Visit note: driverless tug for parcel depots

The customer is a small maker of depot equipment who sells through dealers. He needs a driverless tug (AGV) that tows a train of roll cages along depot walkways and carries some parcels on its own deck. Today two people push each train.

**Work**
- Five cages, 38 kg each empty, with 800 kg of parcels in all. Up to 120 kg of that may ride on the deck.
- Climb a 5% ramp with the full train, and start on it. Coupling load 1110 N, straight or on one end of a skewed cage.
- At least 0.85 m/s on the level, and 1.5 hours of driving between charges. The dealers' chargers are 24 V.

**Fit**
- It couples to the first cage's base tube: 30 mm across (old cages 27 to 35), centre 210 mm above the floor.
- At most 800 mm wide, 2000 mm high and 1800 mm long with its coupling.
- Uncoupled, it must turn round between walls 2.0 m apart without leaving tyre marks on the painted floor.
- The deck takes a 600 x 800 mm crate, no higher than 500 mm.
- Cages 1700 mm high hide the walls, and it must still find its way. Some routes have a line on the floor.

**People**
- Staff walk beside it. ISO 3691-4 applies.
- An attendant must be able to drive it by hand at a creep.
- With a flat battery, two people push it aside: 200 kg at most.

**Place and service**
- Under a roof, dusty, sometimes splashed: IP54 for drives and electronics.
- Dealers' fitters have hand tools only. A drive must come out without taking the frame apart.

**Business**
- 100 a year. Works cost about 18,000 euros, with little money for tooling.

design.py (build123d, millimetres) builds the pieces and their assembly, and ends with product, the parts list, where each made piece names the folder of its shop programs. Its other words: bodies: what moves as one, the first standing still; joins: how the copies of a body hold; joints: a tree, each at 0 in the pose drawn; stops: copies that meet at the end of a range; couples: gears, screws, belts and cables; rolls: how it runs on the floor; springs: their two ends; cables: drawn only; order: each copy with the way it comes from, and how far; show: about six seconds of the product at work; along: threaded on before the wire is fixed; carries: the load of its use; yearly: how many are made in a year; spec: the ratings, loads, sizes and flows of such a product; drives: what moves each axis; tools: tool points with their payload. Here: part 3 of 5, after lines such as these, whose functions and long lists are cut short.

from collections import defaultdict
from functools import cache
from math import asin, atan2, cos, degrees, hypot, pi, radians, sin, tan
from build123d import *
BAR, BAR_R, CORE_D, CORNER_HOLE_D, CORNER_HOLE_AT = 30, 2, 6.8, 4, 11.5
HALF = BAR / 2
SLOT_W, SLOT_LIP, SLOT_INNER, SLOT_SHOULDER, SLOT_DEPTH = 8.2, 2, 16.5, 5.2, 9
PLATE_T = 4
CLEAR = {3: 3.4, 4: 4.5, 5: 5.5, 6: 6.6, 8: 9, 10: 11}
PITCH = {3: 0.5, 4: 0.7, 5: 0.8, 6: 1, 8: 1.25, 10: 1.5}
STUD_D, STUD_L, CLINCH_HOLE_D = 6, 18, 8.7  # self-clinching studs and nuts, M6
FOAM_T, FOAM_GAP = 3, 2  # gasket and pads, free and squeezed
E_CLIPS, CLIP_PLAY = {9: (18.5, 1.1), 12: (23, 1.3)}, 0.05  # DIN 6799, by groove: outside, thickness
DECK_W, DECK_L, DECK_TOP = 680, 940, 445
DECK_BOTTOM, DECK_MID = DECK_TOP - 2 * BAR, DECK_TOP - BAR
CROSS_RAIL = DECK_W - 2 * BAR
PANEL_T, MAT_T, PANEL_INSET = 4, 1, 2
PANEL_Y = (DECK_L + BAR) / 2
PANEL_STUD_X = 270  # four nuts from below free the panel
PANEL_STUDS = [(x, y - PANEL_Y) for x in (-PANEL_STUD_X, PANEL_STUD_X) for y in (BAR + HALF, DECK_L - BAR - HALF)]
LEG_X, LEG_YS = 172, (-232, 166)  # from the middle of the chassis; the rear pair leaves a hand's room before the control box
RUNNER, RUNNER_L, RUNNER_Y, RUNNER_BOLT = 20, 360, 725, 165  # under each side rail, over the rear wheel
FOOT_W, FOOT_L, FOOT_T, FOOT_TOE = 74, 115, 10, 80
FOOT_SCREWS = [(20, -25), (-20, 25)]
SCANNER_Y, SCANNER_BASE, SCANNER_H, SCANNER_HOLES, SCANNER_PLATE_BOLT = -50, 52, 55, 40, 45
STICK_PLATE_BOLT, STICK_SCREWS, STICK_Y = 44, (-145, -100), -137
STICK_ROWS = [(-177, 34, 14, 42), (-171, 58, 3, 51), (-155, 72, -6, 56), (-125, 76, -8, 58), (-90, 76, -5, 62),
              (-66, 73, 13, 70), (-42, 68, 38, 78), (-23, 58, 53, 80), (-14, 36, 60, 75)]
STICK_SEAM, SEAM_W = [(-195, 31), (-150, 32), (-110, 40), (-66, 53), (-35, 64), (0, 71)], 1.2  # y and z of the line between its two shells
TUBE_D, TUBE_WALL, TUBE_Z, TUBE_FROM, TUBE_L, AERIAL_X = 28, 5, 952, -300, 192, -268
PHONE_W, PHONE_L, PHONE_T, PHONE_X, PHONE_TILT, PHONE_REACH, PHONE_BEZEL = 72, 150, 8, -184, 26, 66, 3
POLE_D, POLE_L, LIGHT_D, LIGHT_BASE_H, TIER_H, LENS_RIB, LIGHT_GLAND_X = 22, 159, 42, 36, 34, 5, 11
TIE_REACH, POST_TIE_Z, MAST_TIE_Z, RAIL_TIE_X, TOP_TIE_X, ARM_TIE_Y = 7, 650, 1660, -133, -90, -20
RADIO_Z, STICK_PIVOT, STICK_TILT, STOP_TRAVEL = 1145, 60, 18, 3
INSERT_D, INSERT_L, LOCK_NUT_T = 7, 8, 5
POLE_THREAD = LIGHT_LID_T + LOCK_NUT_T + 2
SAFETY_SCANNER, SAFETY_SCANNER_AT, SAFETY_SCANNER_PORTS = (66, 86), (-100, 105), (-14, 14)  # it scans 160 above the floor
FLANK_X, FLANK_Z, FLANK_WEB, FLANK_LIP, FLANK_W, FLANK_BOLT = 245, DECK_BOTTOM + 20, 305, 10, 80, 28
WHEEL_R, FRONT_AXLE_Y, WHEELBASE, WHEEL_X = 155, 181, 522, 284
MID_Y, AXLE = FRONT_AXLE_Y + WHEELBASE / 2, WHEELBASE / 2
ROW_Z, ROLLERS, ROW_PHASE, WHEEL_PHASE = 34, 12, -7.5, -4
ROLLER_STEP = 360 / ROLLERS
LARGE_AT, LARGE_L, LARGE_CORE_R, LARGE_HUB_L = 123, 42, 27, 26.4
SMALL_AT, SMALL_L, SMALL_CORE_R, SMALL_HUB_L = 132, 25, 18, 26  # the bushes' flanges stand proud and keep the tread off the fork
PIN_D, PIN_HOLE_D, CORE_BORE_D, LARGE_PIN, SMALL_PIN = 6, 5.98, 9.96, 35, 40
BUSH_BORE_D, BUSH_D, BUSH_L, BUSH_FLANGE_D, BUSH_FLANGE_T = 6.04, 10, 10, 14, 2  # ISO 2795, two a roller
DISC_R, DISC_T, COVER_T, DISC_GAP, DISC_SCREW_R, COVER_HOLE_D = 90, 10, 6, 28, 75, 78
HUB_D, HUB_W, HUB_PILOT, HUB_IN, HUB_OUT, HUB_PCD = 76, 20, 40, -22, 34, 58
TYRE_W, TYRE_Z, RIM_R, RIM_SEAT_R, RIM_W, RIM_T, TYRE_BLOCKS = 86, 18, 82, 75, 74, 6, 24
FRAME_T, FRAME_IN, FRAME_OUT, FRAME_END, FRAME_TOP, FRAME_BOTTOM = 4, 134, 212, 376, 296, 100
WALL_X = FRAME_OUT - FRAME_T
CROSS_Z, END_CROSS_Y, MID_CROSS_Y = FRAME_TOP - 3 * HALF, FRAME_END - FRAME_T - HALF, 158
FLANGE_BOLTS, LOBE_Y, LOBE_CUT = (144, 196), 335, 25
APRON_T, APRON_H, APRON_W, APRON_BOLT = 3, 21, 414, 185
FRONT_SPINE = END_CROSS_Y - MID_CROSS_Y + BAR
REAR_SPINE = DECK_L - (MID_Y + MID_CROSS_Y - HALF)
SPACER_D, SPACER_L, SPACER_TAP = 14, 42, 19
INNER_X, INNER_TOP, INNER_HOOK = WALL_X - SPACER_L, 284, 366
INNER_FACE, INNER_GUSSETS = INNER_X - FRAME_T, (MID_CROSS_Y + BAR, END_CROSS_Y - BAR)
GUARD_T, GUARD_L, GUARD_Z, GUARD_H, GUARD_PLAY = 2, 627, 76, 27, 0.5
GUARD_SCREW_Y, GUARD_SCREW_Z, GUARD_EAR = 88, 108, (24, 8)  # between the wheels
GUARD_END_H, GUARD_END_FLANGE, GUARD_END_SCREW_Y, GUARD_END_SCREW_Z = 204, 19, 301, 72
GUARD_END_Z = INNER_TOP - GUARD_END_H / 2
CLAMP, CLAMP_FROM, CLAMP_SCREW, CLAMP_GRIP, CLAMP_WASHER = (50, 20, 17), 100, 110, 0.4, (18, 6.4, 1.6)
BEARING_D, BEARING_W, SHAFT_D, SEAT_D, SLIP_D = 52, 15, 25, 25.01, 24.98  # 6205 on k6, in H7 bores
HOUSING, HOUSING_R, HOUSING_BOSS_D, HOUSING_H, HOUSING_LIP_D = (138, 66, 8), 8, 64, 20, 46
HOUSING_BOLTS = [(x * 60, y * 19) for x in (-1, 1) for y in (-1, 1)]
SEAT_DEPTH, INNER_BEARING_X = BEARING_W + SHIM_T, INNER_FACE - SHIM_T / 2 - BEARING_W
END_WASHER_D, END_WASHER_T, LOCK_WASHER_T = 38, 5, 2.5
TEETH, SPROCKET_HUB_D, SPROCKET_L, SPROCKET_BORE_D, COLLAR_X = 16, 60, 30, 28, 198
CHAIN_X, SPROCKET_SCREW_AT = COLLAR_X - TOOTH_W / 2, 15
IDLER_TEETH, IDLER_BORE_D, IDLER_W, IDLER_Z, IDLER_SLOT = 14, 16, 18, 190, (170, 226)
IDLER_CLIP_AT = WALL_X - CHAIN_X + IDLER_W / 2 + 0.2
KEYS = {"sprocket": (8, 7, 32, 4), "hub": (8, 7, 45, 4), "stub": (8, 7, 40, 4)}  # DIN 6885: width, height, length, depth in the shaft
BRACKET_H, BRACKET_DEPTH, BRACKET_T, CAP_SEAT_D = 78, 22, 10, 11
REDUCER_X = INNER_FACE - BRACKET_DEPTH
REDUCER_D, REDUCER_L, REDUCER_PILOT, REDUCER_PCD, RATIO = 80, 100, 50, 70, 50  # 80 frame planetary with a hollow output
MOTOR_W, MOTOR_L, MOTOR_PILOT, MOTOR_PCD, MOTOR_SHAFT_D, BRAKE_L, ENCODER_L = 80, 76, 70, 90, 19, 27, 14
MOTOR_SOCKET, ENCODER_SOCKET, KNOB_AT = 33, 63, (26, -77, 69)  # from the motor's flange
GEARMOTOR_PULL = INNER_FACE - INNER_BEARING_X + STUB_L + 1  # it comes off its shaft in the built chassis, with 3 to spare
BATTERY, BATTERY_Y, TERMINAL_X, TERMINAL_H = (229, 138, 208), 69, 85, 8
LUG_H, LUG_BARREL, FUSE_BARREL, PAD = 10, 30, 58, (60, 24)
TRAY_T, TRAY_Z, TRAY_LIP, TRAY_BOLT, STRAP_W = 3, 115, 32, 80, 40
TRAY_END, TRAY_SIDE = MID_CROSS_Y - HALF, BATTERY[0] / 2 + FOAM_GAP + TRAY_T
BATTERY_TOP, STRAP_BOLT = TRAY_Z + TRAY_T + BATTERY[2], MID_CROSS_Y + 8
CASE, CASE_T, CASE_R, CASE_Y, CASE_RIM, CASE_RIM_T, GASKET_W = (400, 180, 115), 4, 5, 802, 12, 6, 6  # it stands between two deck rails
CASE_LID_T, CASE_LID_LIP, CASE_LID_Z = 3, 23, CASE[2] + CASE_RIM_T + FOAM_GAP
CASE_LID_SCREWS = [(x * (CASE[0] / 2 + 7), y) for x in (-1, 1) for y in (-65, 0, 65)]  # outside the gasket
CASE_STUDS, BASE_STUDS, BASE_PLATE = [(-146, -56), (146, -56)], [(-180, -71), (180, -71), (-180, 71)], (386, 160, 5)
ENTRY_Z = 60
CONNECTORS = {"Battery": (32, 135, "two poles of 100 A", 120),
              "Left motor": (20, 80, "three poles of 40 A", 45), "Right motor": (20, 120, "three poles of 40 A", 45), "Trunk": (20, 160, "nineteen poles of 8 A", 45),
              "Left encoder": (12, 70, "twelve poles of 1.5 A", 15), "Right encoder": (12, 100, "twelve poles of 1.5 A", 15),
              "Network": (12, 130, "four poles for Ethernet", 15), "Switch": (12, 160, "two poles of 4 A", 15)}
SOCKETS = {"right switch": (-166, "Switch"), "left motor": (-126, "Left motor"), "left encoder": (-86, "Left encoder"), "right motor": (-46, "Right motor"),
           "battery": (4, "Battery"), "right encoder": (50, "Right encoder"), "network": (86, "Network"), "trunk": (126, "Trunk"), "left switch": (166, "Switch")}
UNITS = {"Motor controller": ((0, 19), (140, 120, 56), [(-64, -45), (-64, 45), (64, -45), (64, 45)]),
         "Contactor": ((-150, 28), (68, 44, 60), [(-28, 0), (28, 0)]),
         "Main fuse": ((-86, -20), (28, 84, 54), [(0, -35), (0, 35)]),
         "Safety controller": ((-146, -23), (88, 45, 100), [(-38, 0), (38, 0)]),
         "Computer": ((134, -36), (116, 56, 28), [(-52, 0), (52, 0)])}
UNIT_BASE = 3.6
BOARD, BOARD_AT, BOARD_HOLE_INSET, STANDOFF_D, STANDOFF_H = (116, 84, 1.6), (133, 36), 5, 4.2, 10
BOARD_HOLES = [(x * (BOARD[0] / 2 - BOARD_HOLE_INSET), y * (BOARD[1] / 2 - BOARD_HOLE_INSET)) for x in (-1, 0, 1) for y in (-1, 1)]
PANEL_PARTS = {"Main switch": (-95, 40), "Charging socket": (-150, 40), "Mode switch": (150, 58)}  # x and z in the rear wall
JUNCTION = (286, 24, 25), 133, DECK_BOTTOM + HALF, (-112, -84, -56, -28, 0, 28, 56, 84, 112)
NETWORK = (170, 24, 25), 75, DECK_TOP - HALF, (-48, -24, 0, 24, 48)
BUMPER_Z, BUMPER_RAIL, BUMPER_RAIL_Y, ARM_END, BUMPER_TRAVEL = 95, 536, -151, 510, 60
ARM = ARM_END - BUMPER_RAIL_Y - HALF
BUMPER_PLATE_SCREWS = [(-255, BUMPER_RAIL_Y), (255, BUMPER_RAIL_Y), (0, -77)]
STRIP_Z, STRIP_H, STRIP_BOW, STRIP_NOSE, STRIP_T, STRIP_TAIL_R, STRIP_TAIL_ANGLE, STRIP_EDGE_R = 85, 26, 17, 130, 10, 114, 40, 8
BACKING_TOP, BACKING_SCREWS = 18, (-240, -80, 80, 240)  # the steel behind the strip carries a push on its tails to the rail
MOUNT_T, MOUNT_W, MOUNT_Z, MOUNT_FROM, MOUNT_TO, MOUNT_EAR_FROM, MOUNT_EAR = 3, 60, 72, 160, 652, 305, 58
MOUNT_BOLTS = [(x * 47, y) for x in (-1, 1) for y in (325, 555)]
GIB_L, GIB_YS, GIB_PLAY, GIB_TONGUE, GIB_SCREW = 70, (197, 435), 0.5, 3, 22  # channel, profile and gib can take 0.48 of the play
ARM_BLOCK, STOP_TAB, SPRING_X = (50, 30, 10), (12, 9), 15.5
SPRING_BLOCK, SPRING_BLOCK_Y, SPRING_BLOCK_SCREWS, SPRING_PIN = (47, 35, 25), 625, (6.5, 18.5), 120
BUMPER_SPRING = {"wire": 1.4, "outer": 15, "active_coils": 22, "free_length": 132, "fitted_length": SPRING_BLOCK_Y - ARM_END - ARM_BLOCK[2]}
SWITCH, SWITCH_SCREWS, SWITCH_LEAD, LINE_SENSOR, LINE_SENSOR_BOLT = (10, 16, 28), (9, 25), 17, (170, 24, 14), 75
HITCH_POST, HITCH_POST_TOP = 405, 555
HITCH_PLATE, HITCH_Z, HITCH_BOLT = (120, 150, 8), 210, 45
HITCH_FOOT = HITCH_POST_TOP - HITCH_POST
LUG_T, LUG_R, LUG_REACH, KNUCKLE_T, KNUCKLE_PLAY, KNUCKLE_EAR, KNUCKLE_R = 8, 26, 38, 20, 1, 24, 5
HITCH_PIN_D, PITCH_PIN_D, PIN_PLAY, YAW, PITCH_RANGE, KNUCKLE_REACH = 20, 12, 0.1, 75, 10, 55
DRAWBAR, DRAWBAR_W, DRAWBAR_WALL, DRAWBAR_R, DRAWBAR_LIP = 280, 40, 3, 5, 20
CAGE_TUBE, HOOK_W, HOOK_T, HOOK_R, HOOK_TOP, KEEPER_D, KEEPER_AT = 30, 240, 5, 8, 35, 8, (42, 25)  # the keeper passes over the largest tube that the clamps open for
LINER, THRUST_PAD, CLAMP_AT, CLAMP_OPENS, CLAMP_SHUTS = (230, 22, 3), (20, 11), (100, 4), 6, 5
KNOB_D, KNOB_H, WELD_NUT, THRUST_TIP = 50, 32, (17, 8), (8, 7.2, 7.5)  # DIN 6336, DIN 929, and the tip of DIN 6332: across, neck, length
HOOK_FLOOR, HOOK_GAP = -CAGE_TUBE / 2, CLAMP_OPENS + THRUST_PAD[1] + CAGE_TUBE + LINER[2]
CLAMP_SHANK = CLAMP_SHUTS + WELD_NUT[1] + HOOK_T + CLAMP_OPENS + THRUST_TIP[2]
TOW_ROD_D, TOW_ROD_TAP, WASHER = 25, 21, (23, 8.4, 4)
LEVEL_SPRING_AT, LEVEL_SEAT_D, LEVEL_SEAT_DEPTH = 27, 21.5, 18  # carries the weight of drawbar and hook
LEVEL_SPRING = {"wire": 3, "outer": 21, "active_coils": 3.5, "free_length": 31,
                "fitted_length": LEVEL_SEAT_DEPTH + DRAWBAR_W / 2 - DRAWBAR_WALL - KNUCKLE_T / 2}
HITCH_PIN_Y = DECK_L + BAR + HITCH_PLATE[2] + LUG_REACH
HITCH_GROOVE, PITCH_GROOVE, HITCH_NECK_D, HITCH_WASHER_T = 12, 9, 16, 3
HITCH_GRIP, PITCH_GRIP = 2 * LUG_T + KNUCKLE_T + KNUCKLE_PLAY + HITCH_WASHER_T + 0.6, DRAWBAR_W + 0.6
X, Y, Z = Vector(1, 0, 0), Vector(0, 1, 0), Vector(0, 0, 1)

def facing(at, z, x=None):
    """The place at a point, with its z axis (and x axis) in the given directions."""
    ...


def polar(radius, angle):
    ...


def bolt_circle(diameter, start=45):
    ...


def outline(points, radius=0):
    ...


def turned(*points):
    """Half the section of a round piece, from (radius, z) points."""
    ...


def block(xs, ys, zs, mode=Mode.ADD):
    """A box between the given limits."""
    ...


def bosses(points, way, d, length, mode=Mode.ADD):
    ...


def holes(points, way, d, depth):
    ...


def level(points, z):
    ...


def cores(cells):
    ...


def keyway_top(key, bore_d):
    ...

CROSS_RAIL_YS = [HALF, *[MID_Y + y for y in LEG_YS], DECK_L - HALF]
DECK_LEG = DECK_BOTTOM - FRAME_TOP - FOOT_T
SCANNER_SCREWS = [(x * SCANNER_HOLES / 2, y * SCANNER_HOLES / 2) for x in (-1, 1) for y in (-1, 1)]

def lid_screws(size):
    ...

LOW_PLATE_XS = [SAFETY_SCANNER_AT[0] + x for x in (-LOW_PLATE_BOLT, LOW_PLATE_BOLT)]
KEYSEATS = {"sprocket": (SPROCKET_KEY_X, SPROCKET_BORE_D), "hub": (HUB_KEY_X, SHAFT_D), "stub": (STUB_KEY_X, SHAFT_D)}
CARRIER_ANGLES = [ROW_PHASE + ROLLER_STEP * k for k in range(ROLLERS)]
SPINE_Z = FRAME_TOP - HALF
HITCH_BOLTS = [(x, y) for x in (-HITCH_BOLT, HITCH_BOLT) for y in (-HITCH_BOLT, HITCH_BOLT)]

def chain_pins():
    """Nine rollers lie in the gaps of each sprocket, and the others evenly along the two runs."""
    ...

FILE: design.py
@cache
def scanner():
    with BuildPart() as unit:
        with BuildSketch():
            RectangleRounded(SCANNER_BASE, SCANNER_BASE, 6)
        extrude(amount=18)
        revolve(turned((0, 18), (25.5, 18), (25.5, 24), (24, 25), (22, SCANNER_H - 3), (19, SCANNER_H), (0, SCANNER_H)))
        bosses([(0, -SCANNER_BASE / 2, 10)], -Y, 11, 10)
        holes(level(SCANNER_SCREWS, 0), Z, 4, 8)
    return unit.part


def joystick_body(inset=0):
    with BuildPart() as body:
        for k, (y, width, bottom, top) in enumerate(STICK_ROWS):
            along = inset * ((k == 0) - (k == len(STICK_ROWS) - 1))
            with BuildSketch(Plane.XZ.offset(-y - along)), Locations((0, (bottom + top) / 2)):
                RectangleRounded(width - 2 * inset, top - bottom - 2 * inset, 0.42 * min(width, top - bottom) - inset)
        loft()
    return body.part


@cache
def joystick_housing():
    with BuildPart() as seam:
        extrude(Plane.YZ * outline([*STICK_SEAM, *[(y, z + SEAM_W) for y, z in reversed(STICK_SEAM)]]), 50, both=True)
        add(joystick_body(SEAM_W), mode=Mode.SUBTRACT)
    with BuildPart() as housing:
        add(joystick_body())
        add(seam.part, mode=Mode.SUBTRACT)
        block((-50, 50), (-200, 20), (-20, 0), Mode.SUBTRACT)
        bosses([(0, STICK_Y, STICK_PIVOT)], -Z, 58, 20)
        holes([(0, STICK_Y, STICK_PIVOT + 10)], -Z, 54, 19)
        bosses([(0, STICK_Y, STICK_PIVOT - 9)], Z, 22, 4)
        with Locations((0, STICK_Y, STICK_PIVOT)):
            Sphere(10.05, mode=Mode.SUBTRACT)
        with BuildSketch(Plane((0, -62, 60), z_dir=(0, -sin(radians(17)), cos(radians(17))), x_dir=X)) as pad:
            RectangleRounded(50, 78, 14)
        extrude(amount=17)
        with BuildSketch(pad.workplanes[0].offset(17)):
            with Locations((0, -16)), GridLocations(24, 18, 2, 2):
                Circle(6)
        extrude(amount=3)
        with BuildSketch(pad.workplanes[0].offset(17)), Locations((0, 19)):
            RectangleRounded(44, 34, 12)  # raised display
        extrude(amount=6)
        with BuildSketch(Plane.XZ.offset(166)), Locations((0, 4)):
            RectangleRounded(26, 22, 7)  # plug of the bus cable
        extrude(amount=18)
        holes([(0, y, 0) for y in STICK_SCREWS], Z, 4, 9)
    return housing.part


@cache
def joystick_lever():
    """Gaiter and knob."""
    with BuildPart() as lever:
        revolve(turned((0, 0), (26, 0), (26, 3), (18, 6), (22, 9), (21, 11), (14, 14), (17, 17), (10, 23), (6, 28), (7.5, 34), (8, 50), (6.5, 56), (3, 58), (0, 58)))
        Sphere(10)
    return lever.part


@cache
def phone():
    with BuildPart() as case:
        with BuildSketch():
            RectangleRounded(PHONE_W, PHONE_L, 8)
        extrude(amount=PHONE_T)
        fillet(case.edges().group_by(Axis.Z)[-1], 1.5)
        with BuildSketch(Plane.XY.offset(PHONE_T)):
            RectangleRounded(PHONE_W - 2 * PHONE_BEZEL, PHONE_L - 2 * PHONE_BEZEL, 5)
            with Locations((0, PHONE_L / 2 - PHONE_BEZEL)):
                Circle(5, mode=Mode.SUBTRACT)  # the camera's notch
        extrude(amount=-0.3, mode=Mode.SUBTRACT)
    return case.part


@cache
def phone_holder():
    """z = 0 carries the phone's back; the ring behind it clamps the tube."""
    with BuildPart() as holder:
        with BuildSketch():
            RectangleRounded(PHONE_W + 10, PHONE_L + 12, 12)
        extrude(amount=PHONE_T + 2)
        extrude(amount=-5, to_extrude=holder.faces().sort_by(Axis.Z)[0], dir=Z)
        with BuildSketch():
            RectangleRounded(PHONE_W, PHONE_L, 8)
            Rectangle(PHONE_W + 20, PHONE_L - 26)
        extrude(amount=PHONE_T + 2, mode=Mode.SUBTRACT)
        with Locations((-PHONE_W / 2, 0, 0), (PHONE_W / 2, 0, 0)):
            Box(24, PHONE_L - 26, 12, mode=Mode.SUBTRACT)
        revolve(turned((0, -4), (17, -4), (17, -16), (13, -26), (8, -30), (8, -38), (11, -42), (11, 8 - PHONE_REACH), (0, 8 - PHONE_REACH)))
        bosses([(-12, 0, -PHONE_REACH)], X, TUBE_D + 10, 24)
        holes([(-12, 0, -PHONE_REACH)], X, TUBE_D, 24)
    return holder.part


@cache
def aerial():
    with BuildPart() as whip:
        revolve(turned((0, -5), (2.5, -5), (2.5, 0), (6, 0), (6, 50), (4.5, 110), (2, 186), (0, 187)))
    return whip.part

@cache
def radio():
    """z = 0 lies on the mast's inner face; y is up."""
    with BuildPart() as unit:
        with BuildSketch(), Locations((0, -14)):
            RectangleRounded(BAR, 70, 8)
        extrude(amount=16)
        block((-12, 12), (-52, -25), (-26, 0))
        holes([(0, 0, 0)], Z, CLEAR[6], PLATE_T)
        holes([(0, 0, PLATE_T)], Z, 12, 16)
    return unit.part


@cache
def light_pole():
    with BuildPart() as pole:
        revolve(turned((0, -POLE_THREAD), (10, -POLE_THREAD), (10, 0), (18, 0), (18, 2), (POLE_D / 2, 2), (POLE_D / 2, POLE_L), (0, POLE_L)))
        with BuildSketch(Plane.XY.offset(2)):
            RegularPolygon(15, 6, major_radius=False)
        extrude(amount=11)
        Hole(7)
    return pole.part


@cache
def light_base():
    with BuildPart() as base:
        revolve(turned((0, 0), (15, 0), (15, 15), (LIGHT_D / 2 - 1, 16), (LIGHT_D / 2, 18), (LIGHT_D / 2, LIGHT_BASE_H), (0, LIGHT_BASE_H)))
    return base.part


@cache
def light_tier(height=TIER_H):
    """A ribbed lens, or the plain cap."""
    r = LIGHT_D / 2
    ribs = [corner for z in range(LENS_RIB, height - LENS_RIB, LENS_RIB) for corner in ((r, z - 1), (r - 0.6, z), (r, z + 1))]
    with BuildPart() as tier:
        revolve(turned((0, 0), (r - 0.6, 0), (r, 0.6), *ribs, (r, height - 1.5), (r - 1.5, height), (0, height)))
    return tier.part


@cache
def vent_plug():
    with BuildPart() as plug:
        with BuildSketch():
            RegularPolygon(7.5, 6, major_radius=False)
        extrude(amount=3.5)
        revolve(turned((0, -8), (6, -8), (6, 3.5), (7, 3.5), (7, 11), (5, 13), (0, 13)))
    return plug.part


@cache
def cable_tie():
    """On its adhesive base; the cables run along x."""
    with BuildPart() as tie:
        with BuildSketch():
            RectangleRounded(19, 19, 2)
        extrude(amount=2)
        bosses([(-2, 0, TIE_REACH)], X, 12.4, 4)
        block((-3, 3), (3, 8), (TIE_REACH + 2, TIE_REACH + 7))
        holes([(-3, 0, TIE_REACH)], X, 9.6, 6)
    return tie.part


@cache
def stop_button():
    with BuildPart() as head:
        revolve(turned((0, -5), (9, -5), (9, 3.5), (19, 5), (19.5, 14), (17, 17.5), (9, 19.5), (0, 20)))
    return head.part


@cache
def stop_switch():
    """Yellow collar, threaded barrel and contact block; z = 0 bears on the lid."""
    with BuildPart() as switch:
        revolve(turned((0, -30), (10, -30), (10, -12), (11, -12), (11, 0), (16, 0), (16, 6), (14, 9), (9.05, 9),
                       (9.05, 4 - STOP_TRAVEL), (0, 4 - STOP_TRAVEL)))
    return switch.part


# ---------------------------------------------------------------- where each copy goes, and in what order
# Screws in metal go in with medium threadlocker, and the lids, pole and inserts of the gantry's two boxes with silicone; the joins leave both out

PLACES, PLACE_OF, BODIES, NUTS = defaultdict(list), {}, defaultdict(list), {}
GROUPS, JOINS, JOINTS, STOPS, SPRINGS, COUPLES, DRIVES = [], [], [], [], [], [], []
WHEEL_TREADS = defaultdict(list)
SCREW_KINDS = {"Cap": "ISO4762", "Button": "ISO7380", "Sunk": "ISO10642", "Set": "ISO4026"}
SCREWS = {}


def put(piece, place, body="frame"):
    """Places a copy, and gives its name."""
    PLACES[piece].append(place)
    copy = f"{piece}-{len(PLACES[piece])}"
    PLACE_OF[copy] = place
    BODIES[body].append(copy)
    return copy


def axis_of(place, way=Z):
    return (place * Pos(way)).position - place.position


def rounded(vector, digits=6):
    return [round(v, digits) + 0 for v in vector]


def step(copies, way=Z, travel=60):
    """A step of assembly. A copy's way is given along its own axes, a group's along the robot's."""
    copies = copies if isinstance(copies, list) else [copies]
    return {"put": copies, "from": rounded(axis_of(PLACE_OF.get(copies[0], Location()), way)), "travel": travel}


def group(name, steps):
    GROUPS.append({"group": name, "steps": steps})
    return "@" + name


def screw(kind, d, length, place, body="frame"):
    SCREWS[f"{kind} screw M{d}x{length}"] = (kind, d, length)
    return put(f"{kind} screw M{d}x{length}", place, body)


def tighten(screws, beyond=2):
    """The steps that put screws in: one for each direction."""
    by_way = defaultdict(list)
    for copy in screws:
        by_way[tuple(rounded(axis_of(PLACE_OF[copy]), 3))].append(copy)
    return [step(same, travel=max(SCREWS[c.rpartition("-")[0]][2] for c in same) + beyond) for same in by_way.values()]


def slotted(piece, start, along, length, x=None, body="frame"):
    """A profile that gets its slot nuts from one end before it is fitted."""
    copy = put(piece, facing(start, along, x or (X if along == Z else Z)), body)
    NUTS[copy] = []
    group(f"{copy} with nuts", [step(copy), {"put": NUTS[copy], "from": rounded(along), "travel": length}])
    return copy


def with_nuts(copy):
    return f"@{copy} with nuts"


def slot_bolt(bar, at, out, grip=PLATE_T, kind="Cap", d=6, body="frame"):
    """A nut in the slot under a point of a profile's face, and the longest screw that stays off the slot's floor."""
    NUTS[bar].append(put(f"Slot nut M{d}", facing(at, out, axis_of(PLACE_OF[bar]).cross(out)), body))
    length = max(n for n in (8, 10, 12, 14, 16, 20, 25, 30, 35) if n <= grip + SLOT_DEPTH - 0.5)
    return screw(kind, d, length, facing(Vector(at) + out * grip, out), body)


def core_screws(bar, cells, z, way, body="frame"):
    """Screws in the cores at a profile's end. They are left a turn slack, slid into the next profile's slot, and tightened through its key holes."""
    return [screw("Button", 8, 20, PLACE_OF[bar] * facing(Vector(x, 0, z) + way * SLOT_LIP, way), body) for x in cores(cells)]


def bracket(corner, a, bar_a, b, bar_b, wide=False):
    """A gusset or wide bracket in a corner: its leg along a lies on bar_a, its leg along b on bar_b."""
    place = facing(corner, a.cross(b), a)
    copy = put("Wide bracket" if wide else "Gusset", place)
    screws = []
    for z in cores(2 if wide else 1):
        screws += [slot_bolt(bar, Vector(corner) + leg * HALF + a.cross(b) * z, out, kind="Button") for bar, leg, out in ((bar_a, a, b), (bar_b, b, a))]
    return [step(copy, (X + Y).normalized(), 15), *tighten(screws)]


def joint_plate(at, out, across, bar_before, bar_after):
    """A plate across two upright profiles that lie side by side."""
    plate = put("Joint plate", facing(at, out, Z))
    screws = [slot_bolt(bar, Vector(at) + across * u + Z * v, out) for bar, u in ((bar_before, -HALF), (bar_after, HALF)) for v in (-HALF, HALF)]
    return [step(plate, travel=15), *tighten(screws)]


def capped(bar, z, way, piece="End cap"):
    cap = put(piece, PLACE_OF[bar] * facing((0, 0, z), way, X))
    JOINS.append([cap, bar, "press"])
    return step(cap, travel=12)


def clinched(sheet, places, piece="Stud"):
    """The step that presses studs or nuts into a sheet."""
    fasteners = [put(piece, place) for place in places]
    JOINS.extend([fastener, sheet, "press"] for fastener in fasteners)
    return step(fasteners, -Z if piece == "Stud" else Z, STUD_L + 2)


def nuts_on(places, travel=15):
    return step([put("Nut", place) for place in places], Z, travel)


def through_wall(piece, nut, places, wall, travel=12):
    """The steps that put glands or switches through a wall, and their lock nuts behind it."""
    return [step([put(piece, place) for place in places], Z, travel + wall),
            step([put(nut, place * Pos(0, 0, -wall - LOCK_NUT_T)) for place in places], -Z, travel)]


def padded(sheet, place):
    pad = put("Foam pad", place)
    JOINS.append([pad, sheet, "glue"])
    return step(pad, Z, 10)


def joint(name, on, place, **more):
    """A joint on the place's z axis, a hinge unless it says otherwise; the body that it moves has its name."""
    JOINTS.append({"name": name, "type": "hinge", "on": on, "moves": name, "at": rounded(place.position), "axis": rounded(axis_of(place)), **more})


def bearing(place, shaft, wheel):
    """A 6205 is pressed on its shaft, which turns under the load; its outer ring slides in the seat."""
    rings = [put("Bearing 6205 inner ring", place, wheel), put("Bearing 6205 outer ring", place)]
    JOINS.append([rings[0], shaft, "press"])
    return rings


def spring(piece, sizes, place, body, other_body):
    copy = put(piece, place, body)
    SPRINGS.append({"copy": copy, "from": [body, rounded(place.position)], "to": [other_body, rounded((place * Pos(0, 0, sizes["fitted_length"])).position)]})
    return copy


def shaft_key(key, shaft, body):
    (width, height, length, depth), (z, shaft_d) = KEYS[key], KEYSEATS[key]
    copy = put(f"Key {width}x{height}x{length}", PLACE_OF[shaft] * facing((shaft_d / 2 - depth, 0, z), X, Z), body)
    JOINS.append([copy, shaft, "press"])
    return step(copy, travel=8)


def roller(size, place, over_bushes, wheel):
    """A roller with its two bushes on a hinge of its own, and its dowel or axle."""
    name = f"{size.lower()} roller {len(PLACES[size + ' core']) + 1}"
    core, tread = put(f"{size} core", place, name), put(f"{size} tread", place, name)
    bushes = [put("Roller bush", place * Rot(turn, 0, 0) * Pos(0, 0, over_bushes / 2 - BUSH_FLANGE_T), name) for turn in (0, 180)]
    JOINS.extend([[tread, core, "overmould"], *[[bush, core, "press"] for bush in bushes]])
    joint(name, wheel, place)
    WHEEL_TREADS[wheel].append(tread)
    steps = [step(core), {"put": [tread], "in_place": "poured"}, *[step(bush, Z, 2 * BUSH_L) for bush in bushes]]
    pin = put("Roller axle", place, wheel) if size == "Large" else put(f"Dowel {PIN_D}x{SMALL_PIN}", place * Pos(0, 0, -SMALL_PIN / 2), wheel)
    return group(name, steps), pin


def omni_row(name, row, wheel):
    """Two half rings are built as chains in a fixture and pushed together; the disc's pockets size the ring, and the cover clamps it."""
    chain, large_pins = [], []
    for angle in CARRIER_ANGLES:
        carrier = put("Roller carrier", row * Rot(0, 0, angle - 90), wheel)
        small, small_pin = roller("Small", PLACE_OF[carrier] * facing((0, SMALL_AT, 0), -X, Y), SMALL_HUB_L, wheel)
        large, large_pin = roller("Large", row * Rot(0, 0, angle + ROLLER_STEP / 2 - 90) * facing((0, LARGE_AT, 0), -X, Y), LARGE_HUB_L, wheel)
        chain.append([step(carrier, Vector(polar(1, 180 - ROLLER_STEP / 2)), 15), step(small, axis_of(PLACE_OF[carrier], Y), 35), step(small_pin, Z, SMALL_PIN + 2),
                      step(large_pin, Z, 12), step(large, axis_of(PLACE_OF[large_pin]), LARGE_PIN + 8)])
        JOINS.extend([[small_pin, carrier, "press"], [large_pin, carrier, "press"]])
        large_pins.append(large_pin)
    half = ROLLERS // 2
    second = group(f"{name} second half", sum(chain[half:], []))
    rollers = group(f"{name} ring", [*sum(chain[:half], []), step(second, axis_of(PLACE_OF[large_pins[half - 1]]), 25)])
    disc = put("Omni disc", row * Pos(0, 0, -DISC_GAP / 2), wheel)
    cover = put("Omni cover", row * Pos(0, 0, DISC_GAP / 2) * Rot(0, 0, ROW_PHASE) * Rot(180, 0, 0), wheel)
    bolts = [screw("Cap", 8, 18, row * Pos(x, y, -DISC_GAP / 2), wheel) for x, y in bolt_circle(HUB_PCD)]
    screws = [screw("Button", 5, 45, row * Pos(*polar(DISC_SCREW_R, a), DISC_GAP / 2 + COVER_T), wheel) for a in CARRIER_ANGLES]
    return [step(disc, Z, 30), *tighten(bolts), step(rollers, axis_of(row), 50), step(cover, -Z, 20), *tighten(screws)]


def wheel_steps(wheel, axle, shaft, omni):
    """The wheel is built on its hub and pushed onto the shaft."""
    centre = axle * Pos(0, 0, WHEEL_X)
    hub = put("Hub", centre, wheel)
    if omni:
        steps = [*omni_row(f"{wheel} outer", centre * Pos(0, 0, ROW_Z), wheel),
                 *omni_row(f"{wheel} inner", centre * Rot(180, 0, 0) * Pos(0, 0, ROW_Z), wheel)]
    else:
        rim, tyre = put("Rear rim", centre, wheel), put("Rear tyre", centre, wheel)
        WHEEL_TREADS[wheel].append(tyre)
        steps = [step([rim, tyre]), *tighten([screw("Cap", 8, 16, centre * Pos(x, y, HUB_W / 2 + RIM_T), wheel) for x, y in bolt_circle(HUB_PCD)])]
    spacer = put("Hub spacer", axle * Pos(0, 0, FRAME_OUT + BEARING_W), wheel)
    washer = put("End washer", centre * Pos(0, 0, HUB_OUT), wheel)
    lock = put("Lock washer", PLACE_OF[washer] * Pos(0, 0, END_WASHER_T), wheel)
    end_screw = screw("Cap", 10, 25, PLACE_OF[lock] * Pos(0, 0, LOCK_WASHER_T), wheel)  # the key takes the torque
    return [step(spacer, Z, 100), shaft_key("hub", shaft, wheel), step(group(wheel, [step(hub), *steps]), axis_of(axle), 110),
            step(washer, Z, 30), step(lock, Z, 30), *tighten([end_screw])]


def tensioner(side, module):
    """The idler is set in the wall's slot and clamped there by one screw, from outside."""
    body, stud = f"{side} idler", put("Idler stud", module * facing((WALL_X, 0, IDLER_Z), -X, Z))
    centre, roller_on_top = PLACE_OF[stud] * Pos(0, 0, WALL_X - CHAIN_X), max(chain_pins(), key=lambda pin: pin.X)
    phase = -degrees(atan2(roller_on_top.Y, roller_on_top.X - IDLER_Z + WHEEL_R))
    race, idler = put("Idler race", centre * Pos(0, 0, -IDLER_W / 2)), put("Idler sprocket", centre * Rot(0, 0, phase), body)
    cover = put("Slot cover", module * facing((FRAME_OUT, 0, IDLER_Z), X))
    washer = put("End washer", PLACE_OF[cover] * Pos(0, 0, GUARD_T))
    clip = put("Idler clip", PLACE_OF[stud] * Pos(0, 0, IDLER_CLIP_AT))
    JOINS.append([clip, stud, "snap"])
    joint(body, "frame", facing(centre.position, X))
    return idler, [step(group(body, [step(stud), step([race, idler], Z, 30), step(clip, -X, 25)]), axis_of(centre), 20), step(cover, Z, 10), step(washer, Z, 10),
                   *tighten([screw("Cap", 10, 20, PLACE_OF[washer] * Pos(0, 0, END_WASHER_T))])]


def gearmotor(side, axle, wheel):
    """Bracket, reducer and motor go onto the driven shaft as one: at the front from ahead, at the rear from below."""
    rotor_body, inward = f"{side} rotor", axle * facing((0, 0, REDUCER_X), -Z, X)
    turned_inward, flange = inward * Rot(0, 0, -WHEEL_PHASE), inward * Pos(0, 0, REDUCER_L)
    bridge = put("Reducer bracket", inward * Pos(0, 0, -BRACKET_DEPTH) * Rot(0, 0, 90))
    reducer = [put("Reducer case", inward), put("Reducer output", turned_inward, wheel), put("Reducer input", inward, rotor_body)]
    motor = [put("Motor stator", flange), put("Motor rotor", flange, rotor_body), put("Motor brake", flange * Pos(0, 0, MOTOR_L)),
             put("Brake knob", flange * facing(KNOB_AT, -Z)), put("Motor encoder", flange * Pos(0, 0, MOTOR_L + BRAKE_L))]
    reducer_screws = [screw("Cap", 6, 20, inward * facing((x, y, -BRACKET_T), -Z)) for x, y in bolt_circle(REDUCER_PCD)]
    motor_screws = [screw("Cap", 5, 16, flange * Pos(x, y, 8)) for x, y in bolt_circle(MOTOR_PCD)]
    screws = [screw("Cap", 6, 35, inward * Pos(v, u)) for u, v in HOUSING_BOLTS]
    JOINS.append([motor[1], reducer[2], "clamp"])
    joint(rotor_body, "frame", facing(flange.position, X))
    COUPLES.append({"follows": rotor_body, "drive": wheel, "ratio": RATIO, "between": [reducer[2], reducer[1]], "unit": True})
    # 1.6 N m x 50 x 0.85 rated, 2.4 N m peak; 3000 rpm / 50 gives 0.97 m/s
    DRIVES.append({"joint": wheel, "by": motor[:2], "rated": 68, "peak": 100, "speed": 360, "brake": True})
    unit = group(f"{side} gearmotor", [step(reducer), step(motor, Z, 35), *tighten(motor_screws), step(bridge, -Z, 40), *tighten(reducer_screws)])
    way_out = [axis_of(inward) * GEARMOTOR_PULL, -200 * Y if "front" in wheel else -110 * Z]
    return [{"put": [unit], "path": [rounded(move) for move in way_out]}, *tighten(screws)]


def side_module(side, module, driven, idle):
    """One side's frame, shafts and chain; gives its group, and the steps that fit its gearmotor and its wheels later."""
    frame, plate, guard = put("Side frame", module), put("Inner plate", module), put("Chain guard", module)
    under_feet = [facing((axis_of(module, X).X * LEG_X + x, MID_Y + at + y, FRAME_TOP - FRAME_T), -Z) for at in LEG_YS for x, y in FOOT_SCREWS]
    steps, closing, later, sprockets = [step(frame), clinched(frame, under_feet, "Clinch nut")], [], [], []
    for y, wheel in ((-AXLE, driven), (AXLE, idle)):
        axle = module * facing((0, y, WHEEL_R), X, Z)
        spun = axle * Rot(0, 0, WHEEL_PHASE)
        joint(wheel, "frame", facing((axle * Pos(0, 0, WHEEL_X)).position, X))
        shaft = put("Drive shaft" if wheel == driven else "Idle shaft", spun, wheel)
        outer = put("Bearing housing", axle * facing((0, 0, FRAME_OUT), Z, Y))
        fixed, floating = (bearing(axle * Pos(0, 0, x), shaft, wheel) for x in (FRAME_OUT, INNER_BEARING_X))
        washer = put("Seat washer", PLACE_OF[outer] * Pos(0, 0, BEARING_W))
        spacers = [put("Spacer", axle * Pos(v, u, INNER_X + SPACER_L / 2)) for u, v in HOUSING_BOLTS]
        sprockets.append(put("Sprocket", spun * Pos(0, 0, CHAIN_X), wheel))
        set_screw_top = keyway_top("sprocket", SPROCKET_BORE_D) - 0.3 + 12
        on_shaft = [step(shaft), shaft_key("sprocket", shaft, wheel), step(sprockets[-1], -Z, 100),
                    *tighten([screw("Set", 8, 12, PLACE_OF[sprockets[-1]] * facing((set_screw_top, 0, -SPROCKET_SCREW_AT), X), wheel)]),
                    step(put("Shim", spun * Pos(0, 0, INNER_BEARING_X + BEARING_W), wheel), -Z, 65)]
        steps += [step(spacers, -Z, 20), step(group(f"{wheel} outer bearing", [step(outer), step(washer, -Z, 20), step(fixed, -Z, 20)]), axis_of(axle), 20),
                  *tighten([screw("Cap", 6, 20, PLACE_OF[outer] * Pos(u, v, HOUSING[2])) for u, v in HOUSING_BOLTS]),
                  step(group(f"{wheel} shaft", on_shaft), -axis_of(axle), 120)]
        closing.append(step(floating, -Z, 65))
        if wheel == driven:
            closing.append(shaft_key("stub", shaft, wheel))
            later += gearmotor(side, axle, wheel)
        else:
            inner = put("Bearing housing", axle * facing((0, 0, INNER_FACE), -Z, Y))
            closing += [step(inner, Z, 20), *tighten([screw("Cap", 6, 20, PLACE_OF[inner] * Pos(u, v, HOUSING[2])) for u, v in HOUSING_BOLTS])]
        later += wheel_steps(wheel, spun, shaft, "front" in wheel)
    idler, idler_steps = tensioner(side, module)
    chain = put("Chain", module * facing((CHAIN_X, 0, WHEEL_R), X, Z))
    COUPLES.extend({"follows": body, "drive": driven, "between": [other, sprockets[0]], "belt": chain} for body, other in ((idle, sprockets[1]), (f"{side} idler", idler)))
    guard_screws = [screw("Button", 4, 6, module * facing((FRAME_OUT + GUARD_T, y, GUARD_SCREW_Z), X)) for y in (-GUARD_SCREW_Y, GUARD_SCREW_Y)]
    ends = [put("Guard end", module * facing((INNER_X, way * GUARD_L / 2, GUARD_END_Z), way * Z, X)) for way in (-1, 1)]
    end_screws = [screw("Button", 4, 6, PLACE_OF[end] * facing((GUARD_T, GUARD_END_SCREW_Y - GUARD_L / 2, z), X)) for end in ends for z in (-GUARD_END_SCREW_Z, GUARD_END_SCREW_Z)]
    inner_wall = group(f"{side} inner plate with ends", [step(plate), step(ends, X, 10), *tighten(end_screws)])
    steps += [*idler_steps, step(inner_wall, -axis_of(module, X), 70), *closing, {"put": [chain], "in_place": "threaded"}, step(guard, -Z, 45), *tighten(guard_screws)]
    return group(f"{side} module", steps), later


def chassis():
    ys = [MID_Y + y for y in (-END_CROSS_Y, -MID_CROSS_Y, MID_CROSS_Y, END_CROSS_Y)]
    members = [slotted("Rear cross member" if y == ys[3] else "Cross member", (-WALL_X, y, CROSS_Z), X, 2 * WALL_X) for y in ys]
    left, left_drive = side_module("left", Pos(0, MID_Y), "left front wheel", "left rear wheel")
    right, right_drive = side_module("right", Pos(0, MID_Y) * Rot(0, 0, 180), "right rear wheel", "right front wheel")
    ends = [(members[0], ys[0], -1), (members[3], ys[3], 1)]

    def side_screws(side):
        into_cores = [screw("Button", 8, 20, facing((side * FRAME_OUT, y, CROSS_Z), side * X)) for y in ys]
        return tighten(into_cores + [slot_bolt(bar, (side * x, y + end * HALF, CROSS_Z), end * Y) for bar, y, end in ends for x in FLANGE_BOLTS])

    units, plate_screws = [], []
    for bar, y, way in zip(members, ys, (1, -1, 1, -1)):
        on_bar = [step(with_nuts(bar))]
        for side in (-1, 1):  # the gussets are set with a gauge
            corner = Vector(side * INNER_FACE, y + way * HALF, CROSS_Z)
            on_bar += [step(put("Gusset", facing(corner, -side * way * Z, -side * X)), (X + Y).normalized(), 15),
                       *tighten([slot_bolt(bar, corner - side * HALF * X, way * Y, kind="Button")])]
            plate_screws.append(screw("Button", 6, 10, facing(corner + way * HALF * Y - side * PLATE_T * X, -side * X)))
        units.append(group(f"{bar} with gussets", on_bar))
    steps = [step(left), *[step(unit, -X, 90) for unit in units], *side_screws(1), step(right, -X, 90), *side_screws(-1), *tighten(plate_screws, 50)]
    rod, washer = put("Tow rod", facing((0, ys[3] + HALF, CROSS_Z), Y)), put("Washer", facing((0, ys[3] - HALF, CROSS_Z), -Y))
    steps += [step(rod, Z, 20), step(washer, Z, 10), *tighten([screw("Cap", 8, 50, PLACE_OF[washer] * Pos(0, 0, WASHER[2]))])]
    under = CROSS_Z - HALF
    for bar, y, end in ends:
        steps += [step(put("Apron", facing((0, y, under), Z, -end * X)), -Z, 20),
                  *tighten([slot_bolt(bar, (x, y, under), -Z, APRON_T, "Button") for x in (-APRON_BOLT, APRON_BOLT)])]
    spines = [slotted("Front spine", (0, ys[0] - HALF, SPINE_Z), Y, FRONT_SPINE), slotted("Rear spine", (0, ys[2] - HALF, SPINE_Z), Y, REAR_SPINE)]
    steps += [*[step(with_nuts(spine), Z, 40) for spine in spines], capped(spines[0], 0, -Z, "Spine cap")]
    for k, y in enumerate(ys):
        for side in (-1, 1):
            steps += bracket((side * HALF, y, CROSS_Z + HALF), side * X, members[k], Z, spines[k // 2])
    for k in (1, 2):
        for side in (-1, 1):
            clamp = put("Cable clamp", facing((0, ys[k], CROSS_Z + HALF), Z, side * X))
            washer = put("Clamp washer", PLACE_OF[clamp] * Pos(CLAMP_SCREW, 0, CLAMP[2]))
            steps += [step(clamp, -X, 50), step(washer, Z, 20),
                      *tighten([slot_bolt(members[k], (side * CLAMP_SCREW, ys[k], CROSS_Z + HALF), Z, CLAMP[2] + CLAMP_WASHER[2])])]
    tray, pad_z = put("Battery tray", Pos(0, MID_Y)), TRAY_Z + TRAY_LIP - PAD[1] / 2 - 1
    fittings = [step(tray), clinched(tray, [facing((x, y, TRAY_Z + TRAY_T), -Z) for x, y in MOUNT_BOLTS])]
    for way in (-1, 1):
        fittings += [padded(tray, facing((0, MID_Y + way * (TRAY_END - TRAY_T), pad_z), -way * Y, X)),
                     *[padded(tray, facing((way * (TRAY_SIDE - TRAY_T), MID_Y + y, pad_z), -way * X, Y)) for y in (-BATTERY_Y, BATTERY_Y)]]
    steps += [step(group("tray with studs", fittings), -Z, 140),
              *tighten([slot_bolt(members[k], (x, ys[k], under), -Z, TRAY_T, "Button") for k in (1, 2) for x in (-TRAY_BOLT, TRAY_BOLT)])]
    return steps, left_drive + right_drive, spines, members[0]


def low_scanner(member):
    """The safety scanner hangs behind the front apron, and looks out under it and over the bumper."""
    under = CROSS_Z - HALF
    plate = put("Low scanner plate", facing((*SAFETY_SCANNER_AT, under - APRON_T), -Z, -X))
    unit = put("Safety scanner", PLACE_OF[plate] * Pos(0, 0, PLATE_T))
    screws = [screw("Sunk", 4, 10, PLACE_OF[plate] * facing((x, y, 0), -Z)) for x, y in SCANNER_SCREWS]
    return [step(group("low scanner", [step(plate), step(unit, Z, 20), *tighten(screws)]), -Z, 25),
            *tighten([slot_bolt(member, (x, MID_Y - END_CROSS_Y, under), -Z, APRON_T + PLATE_T) for x in LOW_PLATE_XS])]


def bumper():
    body, top, rail_front, rail_back = "bumper", BUMPER_Z + HALF, BUMPER_RAIL_Y - HALF, BUMPER_RAIL_Y + HALF
    rail = slotted("Bumper rail", (-BUMPER_RAIL / 2, BUMPER_RAIL_Y, BUMPER_Z), X, BUMPER_RAIL, body=body)
    arm = slotted("Bumper arm", (0, rail_back, BUMPER_Z), Y, ARM, body=body)
    arm_unit = group("arm with its screw", [step(with_nuts(arm)), *tighten(core_screws(arm, 1, 0, -Z, body))])
    plate, strip = put("Bumper plate", Pos(0, 0, top), body), put("Bumper strip", Pos(0, rail_front - PLATE_T, STRIP_Z), body)
    backing = put("Strip backing", facing((0, rail_front, STRIP_Z), -Y, X), body)
    backing_screws = [slot_bolt(rail, (x, rail_front, BUMPER_Z), -Y, kind="Sunk", d=5, body=body) for x in BACKING_SCREWS]
    plate_screws = [slot_bolt(rail if x else arm, (x, y, top), Z, kind="Sunk", d=5, body=body) for x, y in BUMPER_PLATE_SCREWS]
    sensor = put("Line sensor", facing((0, BUMPER_RAIL_Y, BUMPER_Z - HALF), -Z, X), body)
    sensor_screws = [slot_bolt(rail, (x, BUMPER_RAIL_Y, BUMPER_Z - HALF), -Z, body=body) for x in (-LINE_SENSOR_BOLT, LINE_SENSOR_BOLT)]
    JOINS.append([strip, backing, "glue"])
    nose = group("bumper nose", [step(with_nuts(rail)), step(arm_unit, X, BUMPER_RAIL / 2 + BAR), step(plate, Z, 20), *tighten(plate_screws),
                                 step(sensor, Z, 20), *tighten(sensor_screws), step(backing, Z, 40), *tighten(backing_screws), step(strip, -Y, 40)])
    mount, wall = put("Bumper mount", Location()), MOUNT_W / 2
    steps = [step(mount)]
    for side in (-1, 1):
        gibs = [put("Gib", facing((side * (wall - MOUNT_T), at, BUMPER_Z), -side * X, Y)) for at in GIB_YS]
        switch = put("Bumper switch", facing((side * (wall - MOUNT_T - SWITCH[0] / 2), ARM_END, BUMPER_Z), Y, side * X))
        screws = [screw("Button", 5, 16, facing((side * wall, at + y, BUMPER_Z), side * X)) for at in GIB_YS for y in (-GIB_SCREW, GIB_SCREW)]
        screws += [screw("Cap", 3, 10, facing((side * wall, ARM_END - y, BUMPER_Z), side * X)) for y in SWITCH_SCREWS]
        steps += [step(gibs, Z, 10), step(switch, -X, 10), *tighten(screws)]
    end = put("Arm block", facing((0, ARM_END, BUMPER_Z), Y, -X), body)
    seat = put("Spring block", facing((0, SPRING_BLOCK_Y, BUMPER_Z), Y, -X))
    pins = [put(f"Dowel 8x{SPRING_PIN}", facing((x, ARM_END, BUMPER_Z), Y), body) for x in (-SPRING_X, SPRING_X)]
    springs = [spring("Bumper spring", BUMPER_SPRING, facing((x, SPRING_BLOCK_Y, BUMPER_Z), -Y), "frame", body) for x in (-SPRING_X, SPRING_X)]
    JOINS.extend([pin, end, "press"] for pin in pins)
    joint(body, "frame", facing((0, sum(GIB_YS) / 2, BUMPER_Z), Y), type="slide", range=[0, BUMPER_TRAVEL])
    STOPS.extend({"joint": body, "at": at, "between": [end, mount]} for at in (0, BUMPER_TRAVEL))
    steps += [step(nose, -Y, ARM_END - MOUNT_FROM + 10), step(group("arm block with pins", [step(end), step(pins, Z, 20)]), Z, 60),
              *tighten([screw("Cap", 8, 25, PLACE_OF[end] * Pos(0, 0, ARM_BLOCK[2]), body)]), step(springs, -Z, 140), step(seat, Z, 50),
              *tighten([screw("Button", 5, 12, facing((0, SPRING_BLOCK_Y + y, MOUNT_Z), -Z)) for y in SPRING_BLOCK_SCREWS])]
    tie = put("Cable tie", facing((0, ARM_TIE_Y, top), Z, Y), body)  # it goes on with the cables, once the front gearmotor has passed over the arm
    JOINS.append([tie, arm, "glue"])
    return [step(group("bumper", steps), -Z, 60), nuts_on([facing((x, y, TRAY_Z - MOUNT_T), -Z, Y) for x, y in MOUNT_BOLTS])], step(tie, Z, 20)


def batteries(spines):
    cells = [put("Battery", Pos(0, MID_Y + y, TRAY_Z + TRAY_T) * Rot(0, 0, turn)) for y, turn in ((-BATTERY_Y, 0), (BATTERY_Y, 180))]
    strap = put("Battery strap", Pos(0, MID_Y))
    pads = [padded(strap, facing((0, MID_Y + y, BATTERY_TOP + FOAM_GAP), -Z, Y)) for y in (-BATTERY_Y, BATTERY_Y)]
    screws = [slot_bolt(spine, (0, MID_Y + y, FRAME_TOP), Z, TRAY_T) for spine, y in zip(spines, (-STRAP_BOLT, STRAP_BOLT))]
    lugs = [put(piece, Pos(x * TERMINAL_X, MID_Y + y * BATTERY_Y, BATTERY_TOP + TERMINAL_H) * Rot(0, 0, turn))
            for piece, x, y, turn in (("Battery lug", -1, -1, 0), ("Battery lug", 1, -1, 0), ("Battery lug", 1, 1, 180), ("Terminal fuse", -1, 1, 0))]
    return [*[step(cell, Z, 220) for cell in cells], step(group("strap with pads", [step(strap), *pads]), Z, 50), *tighten(screws), step(lugs, Z, 20)]

def control_box():
    case, (length, width, height) = Pos(0, CASE_Y, FRAME_TOP), CASE
    box, rim = put("Control box", case), put("Box rim", case * Pos(0, 0, height))
    ends = [put("Box end", case * facing((side * (length / 2 - CASE_T), 0, 0), side * X, side * Y)) for side in (-1, 1)]
    JOINS.extend([*[[end, other, "weld"] for end in ends for other in (box, rim)], [rim, box, "weld"]])  # TIG, tight all round
    base = put("Base plate", case * Pos(0, 0, CASE_T))
    standoffs = [put("Standoff", PLACE_OF[base] * Pos(*BOARD_AT) * Pos(x, y)) for x, y in BOARD_HOLES]
    JOINS.extend([standoff, base, "press"] for standoff in standoffs)
    board = put("Safety board", PLACE_OF[base] * Pos(*BOARD_AT, STANDOFF_H))
    on_base = [step(base), step(standoffs, -Z, 15), step(board, Z, 20), *tighten([screw("Cap", 3, 8, PLACE_OF[board] * Pos(x, y, BOARD[2])) for x, y in BOARD_HOLES])]
    for name, (at, size, screws) in UNITS.items():
        unit = put(name, PLACE_OF[base] * Pos(*at, BASE_PLATE[2]))
        on_base += [step(unit, Z, 80), *tighten([screw("Cap", 4, 8, PLACE_OF[unit] * Pos(x, y, UNIT_BASE)) for x, y in screws])]
    steps = [step(group("welded box", [step(box), *[step(end, Z, 20) for end in ends], step(rim, Z, 20)]), Z),
             clinched(box, [case * facing((x, y, CASE_T), -Z) for x, y in CASE_STUDS]), clinched(box, [case * Pos(x, y) for x, y in BASE_STUDS]),
             step(group("wired base plate", on_base), Z, 90), nuts_on([PLACE_OF[base] * Pos(x, y, BASE_PLATE[2]) for x, y in BASE_STUDS])]
    plugs = []
    for x, connector in SOCKETS.values():
        port, nut = case * facing((x, -width / 2, ENTRY_Z), -Y, Z), {12: "Gland nut", 20: "Socket nut", 32: "Large socket nut"}[CONNECTORS[connector][0]]
        steps += through_wall(f"{connector} socket", nut, [port], CASE_T, 16)
        plugs.append(put(f"{connector} plug", port))
    for name, (x, z) in PANEL_PARTS.items():
        steps += through_wall(name, "Panel nut", [case * facing((x, width / 2, z), Y, X)], CASE_T, 26)
    gasket, lid = put("Lid gasket", PLACE_OF[rim] * Pos(0, 0, CASE_RIM_T)), put("Control lid", case * Pos(0, 0, CASE_LID_Z))
    spacers = [put("Lid spacer", PLACE_OF[gasket] * Pos(x, y)) for x, y in CASE_LID_SCREWS]
    JOINS.extend([piece, rim, "glue"] for piece in (gasket, *spacers))
    steps += [step(gasket, Z, 10), step(spacers, Z, 10), step(lid, Z, 30),
              *tighten([screw("Button", 4, 12, PLACE_OF[lid] * Pos(x, y, CASE_LID_T)) for x, y in CASE_LID_SCREWS])]
    way_out = [[0, 0, 25], [0, -6, 0], [0, 0, 150]]  # through the open deck, with the main switch's handle clear of the rear rail
    return [{"put": [group("control box", steps)], "path": way_out}, nuts_on([case * facing((x, y, -FRAME_T), -Z) for x, y in CASE_STUDS], 200), step(plugs, Z, 25)]


def scanner_on(plate_place, at):
    """A scanner on the +z face of its plate."""
    unit = put("Scanner", plate_place * Pos(*at, PLATE_T))
    return [step(unit, Z, 20), *tighten([screw("Button", 4, 10, PLACE_OF[unit] * facing((x, y, -PLATE_T), -Z)) for x, y in SCANNER_SCREWS])]


def under_side_rail(rail, side):
    """The runner over the rear wheel, and the scanner that guards this flank; its sockets look inward."""
    x = side * (DECK_W / 2 - HALF)
    runner = put("Deck runner", facing((x, RUNNER_Y, DECK_BOTTOM - RUNNER / 2), -Y, X))
    hanger = put("Flank bracket", facing((0, MID_Y, FLANK_Z), Z, side * X))
    unit = put("Safety scanner", PLACE_OF[hanger] * facing((FLANK_X, 0, 0), -Z, -Y))
    screws = [screw("Button", 4, 10, PLACE_OF[unit] * facing((u, v, -PLATE_T), -Z)) for u, v in SCANNER_SCREWS]
    return [step(runner, -Y, 20), *tighten([slot_bolt(rail, (x, RUNNER_Y + y, DECK_BOTTOM), -Z, RUNNER, "Button") for y in (-RUNNER_BOLT, RUNNER_BOLT)]),
            step(group(f"{unit} on its bracket", [step(hanger), step(unit, Z, 20), *tighten(screws)]), -Z, 30),
            *tighten([slot_bolt(rail, (x, MID_Y + y, DECK_BOTTOM), -Z, kind="Button") for y in (-FLANK_BOLT, FLANK_BOLT)])]


def deck():
    sides = [slotted("Deck side rail", (side * (DECK_W / 2 - HALF), 0, DECK_MID), Y, DECK_L) for side in (-1, 1)]
    rails, units, foot_screws = [], [], []
    for y in CROSS_RAIL_YS:
        start, carries_legs = (-CROSS_RAIL / 2, y, DECK_MID), HALF < y < DECK_L - HALF
        rail = put("Deck cross rail", facing(start, X, Z)) if y == CROSS_RAIL_YS[2] else slotted("Deck cross rail", start, X, CROSS_RAIL)
        steps = [step(with_nuts(rail) if rail in NUTS else rail)]
        for side in (-1, 1) if carries_legs else ():
            foot = put("Deck foot", Pos(side * LEG_X, y, FRAME_TOP))
            leg = put("Deck leg", PLACE_OF[foot] * Pos(0, 0, FOOT_T))
            screws = [screw("Sunk", 8, 25, PLACE_OF[foot] * facing((x, 0, 0), -Z)) for x in cores(2)] + core_screws(leg, 2, DECK_LEG, Z)
            steps.append(step(group(f"{leg} on its foot", [step(leg), step(foot, -Z, 10), *tighten(screws)]), side * X, 180))
            foot_screws += [screw("Cap", 6, 20, PLACE_OF[foot] * Pos(u, v, FOOT_T)) for u, v in FOOT_SCREWS]
        for x in () if carries_legs else (-PANEL_STUD_X, PANEL_STUD_X):
            inward = Y if y < MID_Y else -Y
            seat = Vector(x, y, DECK_TOP) + inward * HALF
            steps += [step(put("Gusset", facing(seat, inward.cross(-Z), inward)), X, 15), *tighten([slot_bolt(rail, seat - Z * HALF, inward, kind="Button")])]
        for piece, (size, bolt_x, z, sockets) in (("Junction block", JUNCTION), ("Ethernet switch", NETWORK)) if y == CROSS_RAIL_YS[1] else ():
            steps += [step(put(piece, facing((0, y - HALF, z), -Y, X)), Z, 15), *tighten([slot_bolt(rail, (x, y - HALF, z), -Y) for x in (-bolt_x, bolt_x)])]
        rails.append(rail)
        units.append(group(f"{rail} with screws", [*steps, *tighten(core_screws(rail, 2, 0, -Z) + core_screws(rail, 2, CROSS_RAIL, Z))]))
    steps = [step(with_nuts(sides[0])), step(units[1], -Y, 260), step(units[0], -Y, 70), step(units[2], Y, 360), step(units[3], Y, 70),
             step(with_nuts(sides[1]), Y, DECK_L + 10)]
    for rail, side in zip(sides, (-1, 1)):
        steps += under_side_rail(rail, side)
        for y, inward in ((0, Y), (DECK_L, -Y)):
            cap = put("Corner cap", facing((side * (DECK_W / 2 - HALF), y, DECK_MID), inward, (side * X).cross(inward)))
            JOINS.append([cap, rail, "glue"])
            steps.append(step(cap, -Z, 20))
    panel, mat = put("Deck panel", Pos(0, PANEL_Y, DECK_TOP)), put("Deck mat", Pos(0, PANEL_Y, DECK_TOP + PANEL_T))
    JOINS.append([mat, panel, "glue"])
    top = group("deck top", [step(panel), clinched(panel, [PLACE_OF[panel] * facing((x, v, PANEL_T), -Z) for x, v in PANEL_STUDS]), step(mat, Z, 20)])
    nuts = nuts_on([PLACE_OF[panel] * facing((x, v, -PLATE_T), -Z, Y) for x, v in PANEL_STUDS], 80)
    return [step(group("deck", steps), Z, 100), *tighten(foot_screws)], [step(top, Z, 30), nuts], rails[0], rails[3]


def cage_clamp(name, hook, x):
    """A star knob in a weld nut, drawn at the 30 mm tube: it opens until its pad meets the wall, and squeezes a 27 mm tube before its shoulder meets the nut."""
    wall = PLACE_OF[hook] * facing((x, 0, CLAMP_AT[1]), -Y, X)
    nut, knob = put("Weld nut", wall, "hitch pitch"), put("Star knob", wall * Pos(0, 0, WELD_NUT[1] + CLAMP_SHUTS), name)
    pad = put("Thrust pad", wall * Pos(0, 0, -HOOK_T - CLAMP_OPENS), name)
    JOINS.extend([[nut, hook, "weld"], [pad, knob, "snap"]])
    shut, opened = -360 * CLAMP_SHUTS / PITCH[10], 360 * CLAMP_OPENS / PITCH[10]
    joint(name, "hitch pitch", PLACE_OF[nut], type="screw", pitch=PITCH[10], range=[shut, opened])
    STOPS.extend([{"joint": name, "at": shut, "between": [knob, nut]}, {"joint": name, "at": opened, "between": [pad, hook]}])
    return nut, [step(knob, Z, CLAMP_SHANK + 2), {"put": [pad], "path": [[0, 10, 0], [0, 0, 45]]}]


def hitch(rear_rail):
    post = slotted("Hitch post", (0, DECK_L + HALF, HITCH_FOOT), Z, HITCH_POST)
    steps = [step(with_nuts(post), Y, 40)]
    for side in (-1, 1):
        steps += bracket((side * 2 * BAR, DECK_L, DECK_MID), side * X, rear_rail, Y, post, wide=True)
    back, thickness = DECK_L + BAR, HITCH_PLATE[2]
    plate = put("Hitch plate", facing((0, back, HITCH_Z), Y, -X))
    lugs = [put("Hitch lug", Pos(0, HITCH_PIN_Y, HITCH_Z + z)) for z in (-KNUCKLE_T / 2 - LUG_T, KNUCKLE_T / 2 + KNUCKLE_PLAY)]
    JOINS.extend([lug, plate, "weld"] for lug in lugs)  # MAG fillets on the outer faces
    screws = [slot_bolt(post, (x, back, HITCH_Z + z), Y, thickness, d=8) for x, z in HITCH_BOLTS]
    screws += [screw("Cap", 8, 55, facing((0, back + thickness, z), Y)) for z in (CROSS_Z, SPINE_Z)]
    knuckle = put("Knuckle", Pos(0, HITCH_PIN_Y, HITCH_Z), "hitch yaw")
    drawbar = put("Drawbar", facing((0, HITCH_PIN_Y + KNUCKLE_REACH, HITCH_Z), Y, X), "hitch pitch")
    pin = put("Hitch pin", PLACE_OF[lugs[1]] * Pos(0, 0, LUG_T))
    pitch_pin = put("Pitch pin", PLACE_OF[drawbar] * facing((DRAWBAR_W / 2, 0, 0), X, Z), "hitch pitch")
    washer = put("Hitch washer", PLACE_OF[pin] * Pos(0, 0, -HITCH_GRIP))
    clip = put("Hitch clip", PLACE_OF[pin] * Pos(0, 0, -HITCH_GRIP - E_CLIPS[HITCH_GROOVE][1]))
    pitch_clip = put("Pitch clip", PLACE_OF[pitch_pin] * Pos(0, 0, -PITCH_GRIP - E_CLIPS[PITCH_GROOVE][1]), "hitch pitch")
    hook = put("Cage hook", Pos(0, HITCH_PIN_Y + KNUCKLE_REACH + DRAWBAR, HITCH_Z), "hitch pitch")
    keeper = put("Keeper pin", PLACE_OF[hook] * facing((KEEPER_AT[0], 0, KEEPER_AT[1]), -Y, Z), "hitch pitch")
    liner = put("Hook liner", PLACE_OF[hook] * facing((0, HOOK_T + HOOK_GAP, CLAMP_AT[1]), -Y, X), "hitch pitch")
    JOINS.extend([[clip, pin, "snap"], [pitch_clip, pitch_pin, "snap"], [hook, drawbar, "weld"], [keeper, hook, "snap"], [liner, hook, "glue"]])
    joint("hitch yaw", "frame", PLACE_OF[knuckle], range=[-YAW, YAW])
    joint("hitch pitch", "hitch yaw", facing(PLACE_OF[drawbar].position, X), range=[-PITCH_RANGE, PITCH_RANGE])
    seat = PLACE_OF[knuckle] * Pos(0, KNUCKLE_REACH + LEVEL_SPRING_AT, KNUCKLE_T / 2 - LEVEL_SEAT_DEPTH)
    leveller = spring("Level spring", LEVEL_SPRING, seat, "hitch yaw", "hitch pitch")
    STOPS.extend({"joint": "hitch yaw", "at": at, "between": [knuckle, plate]} for at in (-YAW, YAW))
    STOPS.extend({"joint": "hitch pitch", "at": at, "between": [drawbar, knuckle]} for at in (-PITCH_RANGE, PITCH_RANGE))
    clevis = group("clevis", [step(plate), step(lugs, Y, 20)])
    nuts, clamps = zip(*[cage_clamp(name, hook, side * CLAMP_AT[0]) for name, side in (("left clamp", 1), ("right clamp", -1))])
    welded = group("drawbar with hook", [step(hook), step(list(nuts), Z, 15), step(drawbar, -Z, 20), step(liner, Z, 15), *clamps[0], *clamps[1]])
    tow = group("drawbar", [step(knuckle), step(leveller, Z, 20), step(welded, Y, 70), step(pitch_pin, Z, 50), step(pitch_clip, -X, 20), step(keeper, Z, 75)])
    return [*steps, step(clevis, Y, 20), *tighten(screws), step(tow, Y, 60), step(pin, Z, 55), step(washer, -Z, 15), step(clip, -X, 25)]


def lidded(box, lid_piece, size):
    lid = put(lid_piece, PLACE_OF[box] * Pos(0, 0, size[2]))
    screws = [put("Lid screw", PLACE_OF[lid] * Pos(x, y, 2)) for x, y in lid_screws(size)]
    return lid, step(screws, Z, 20)
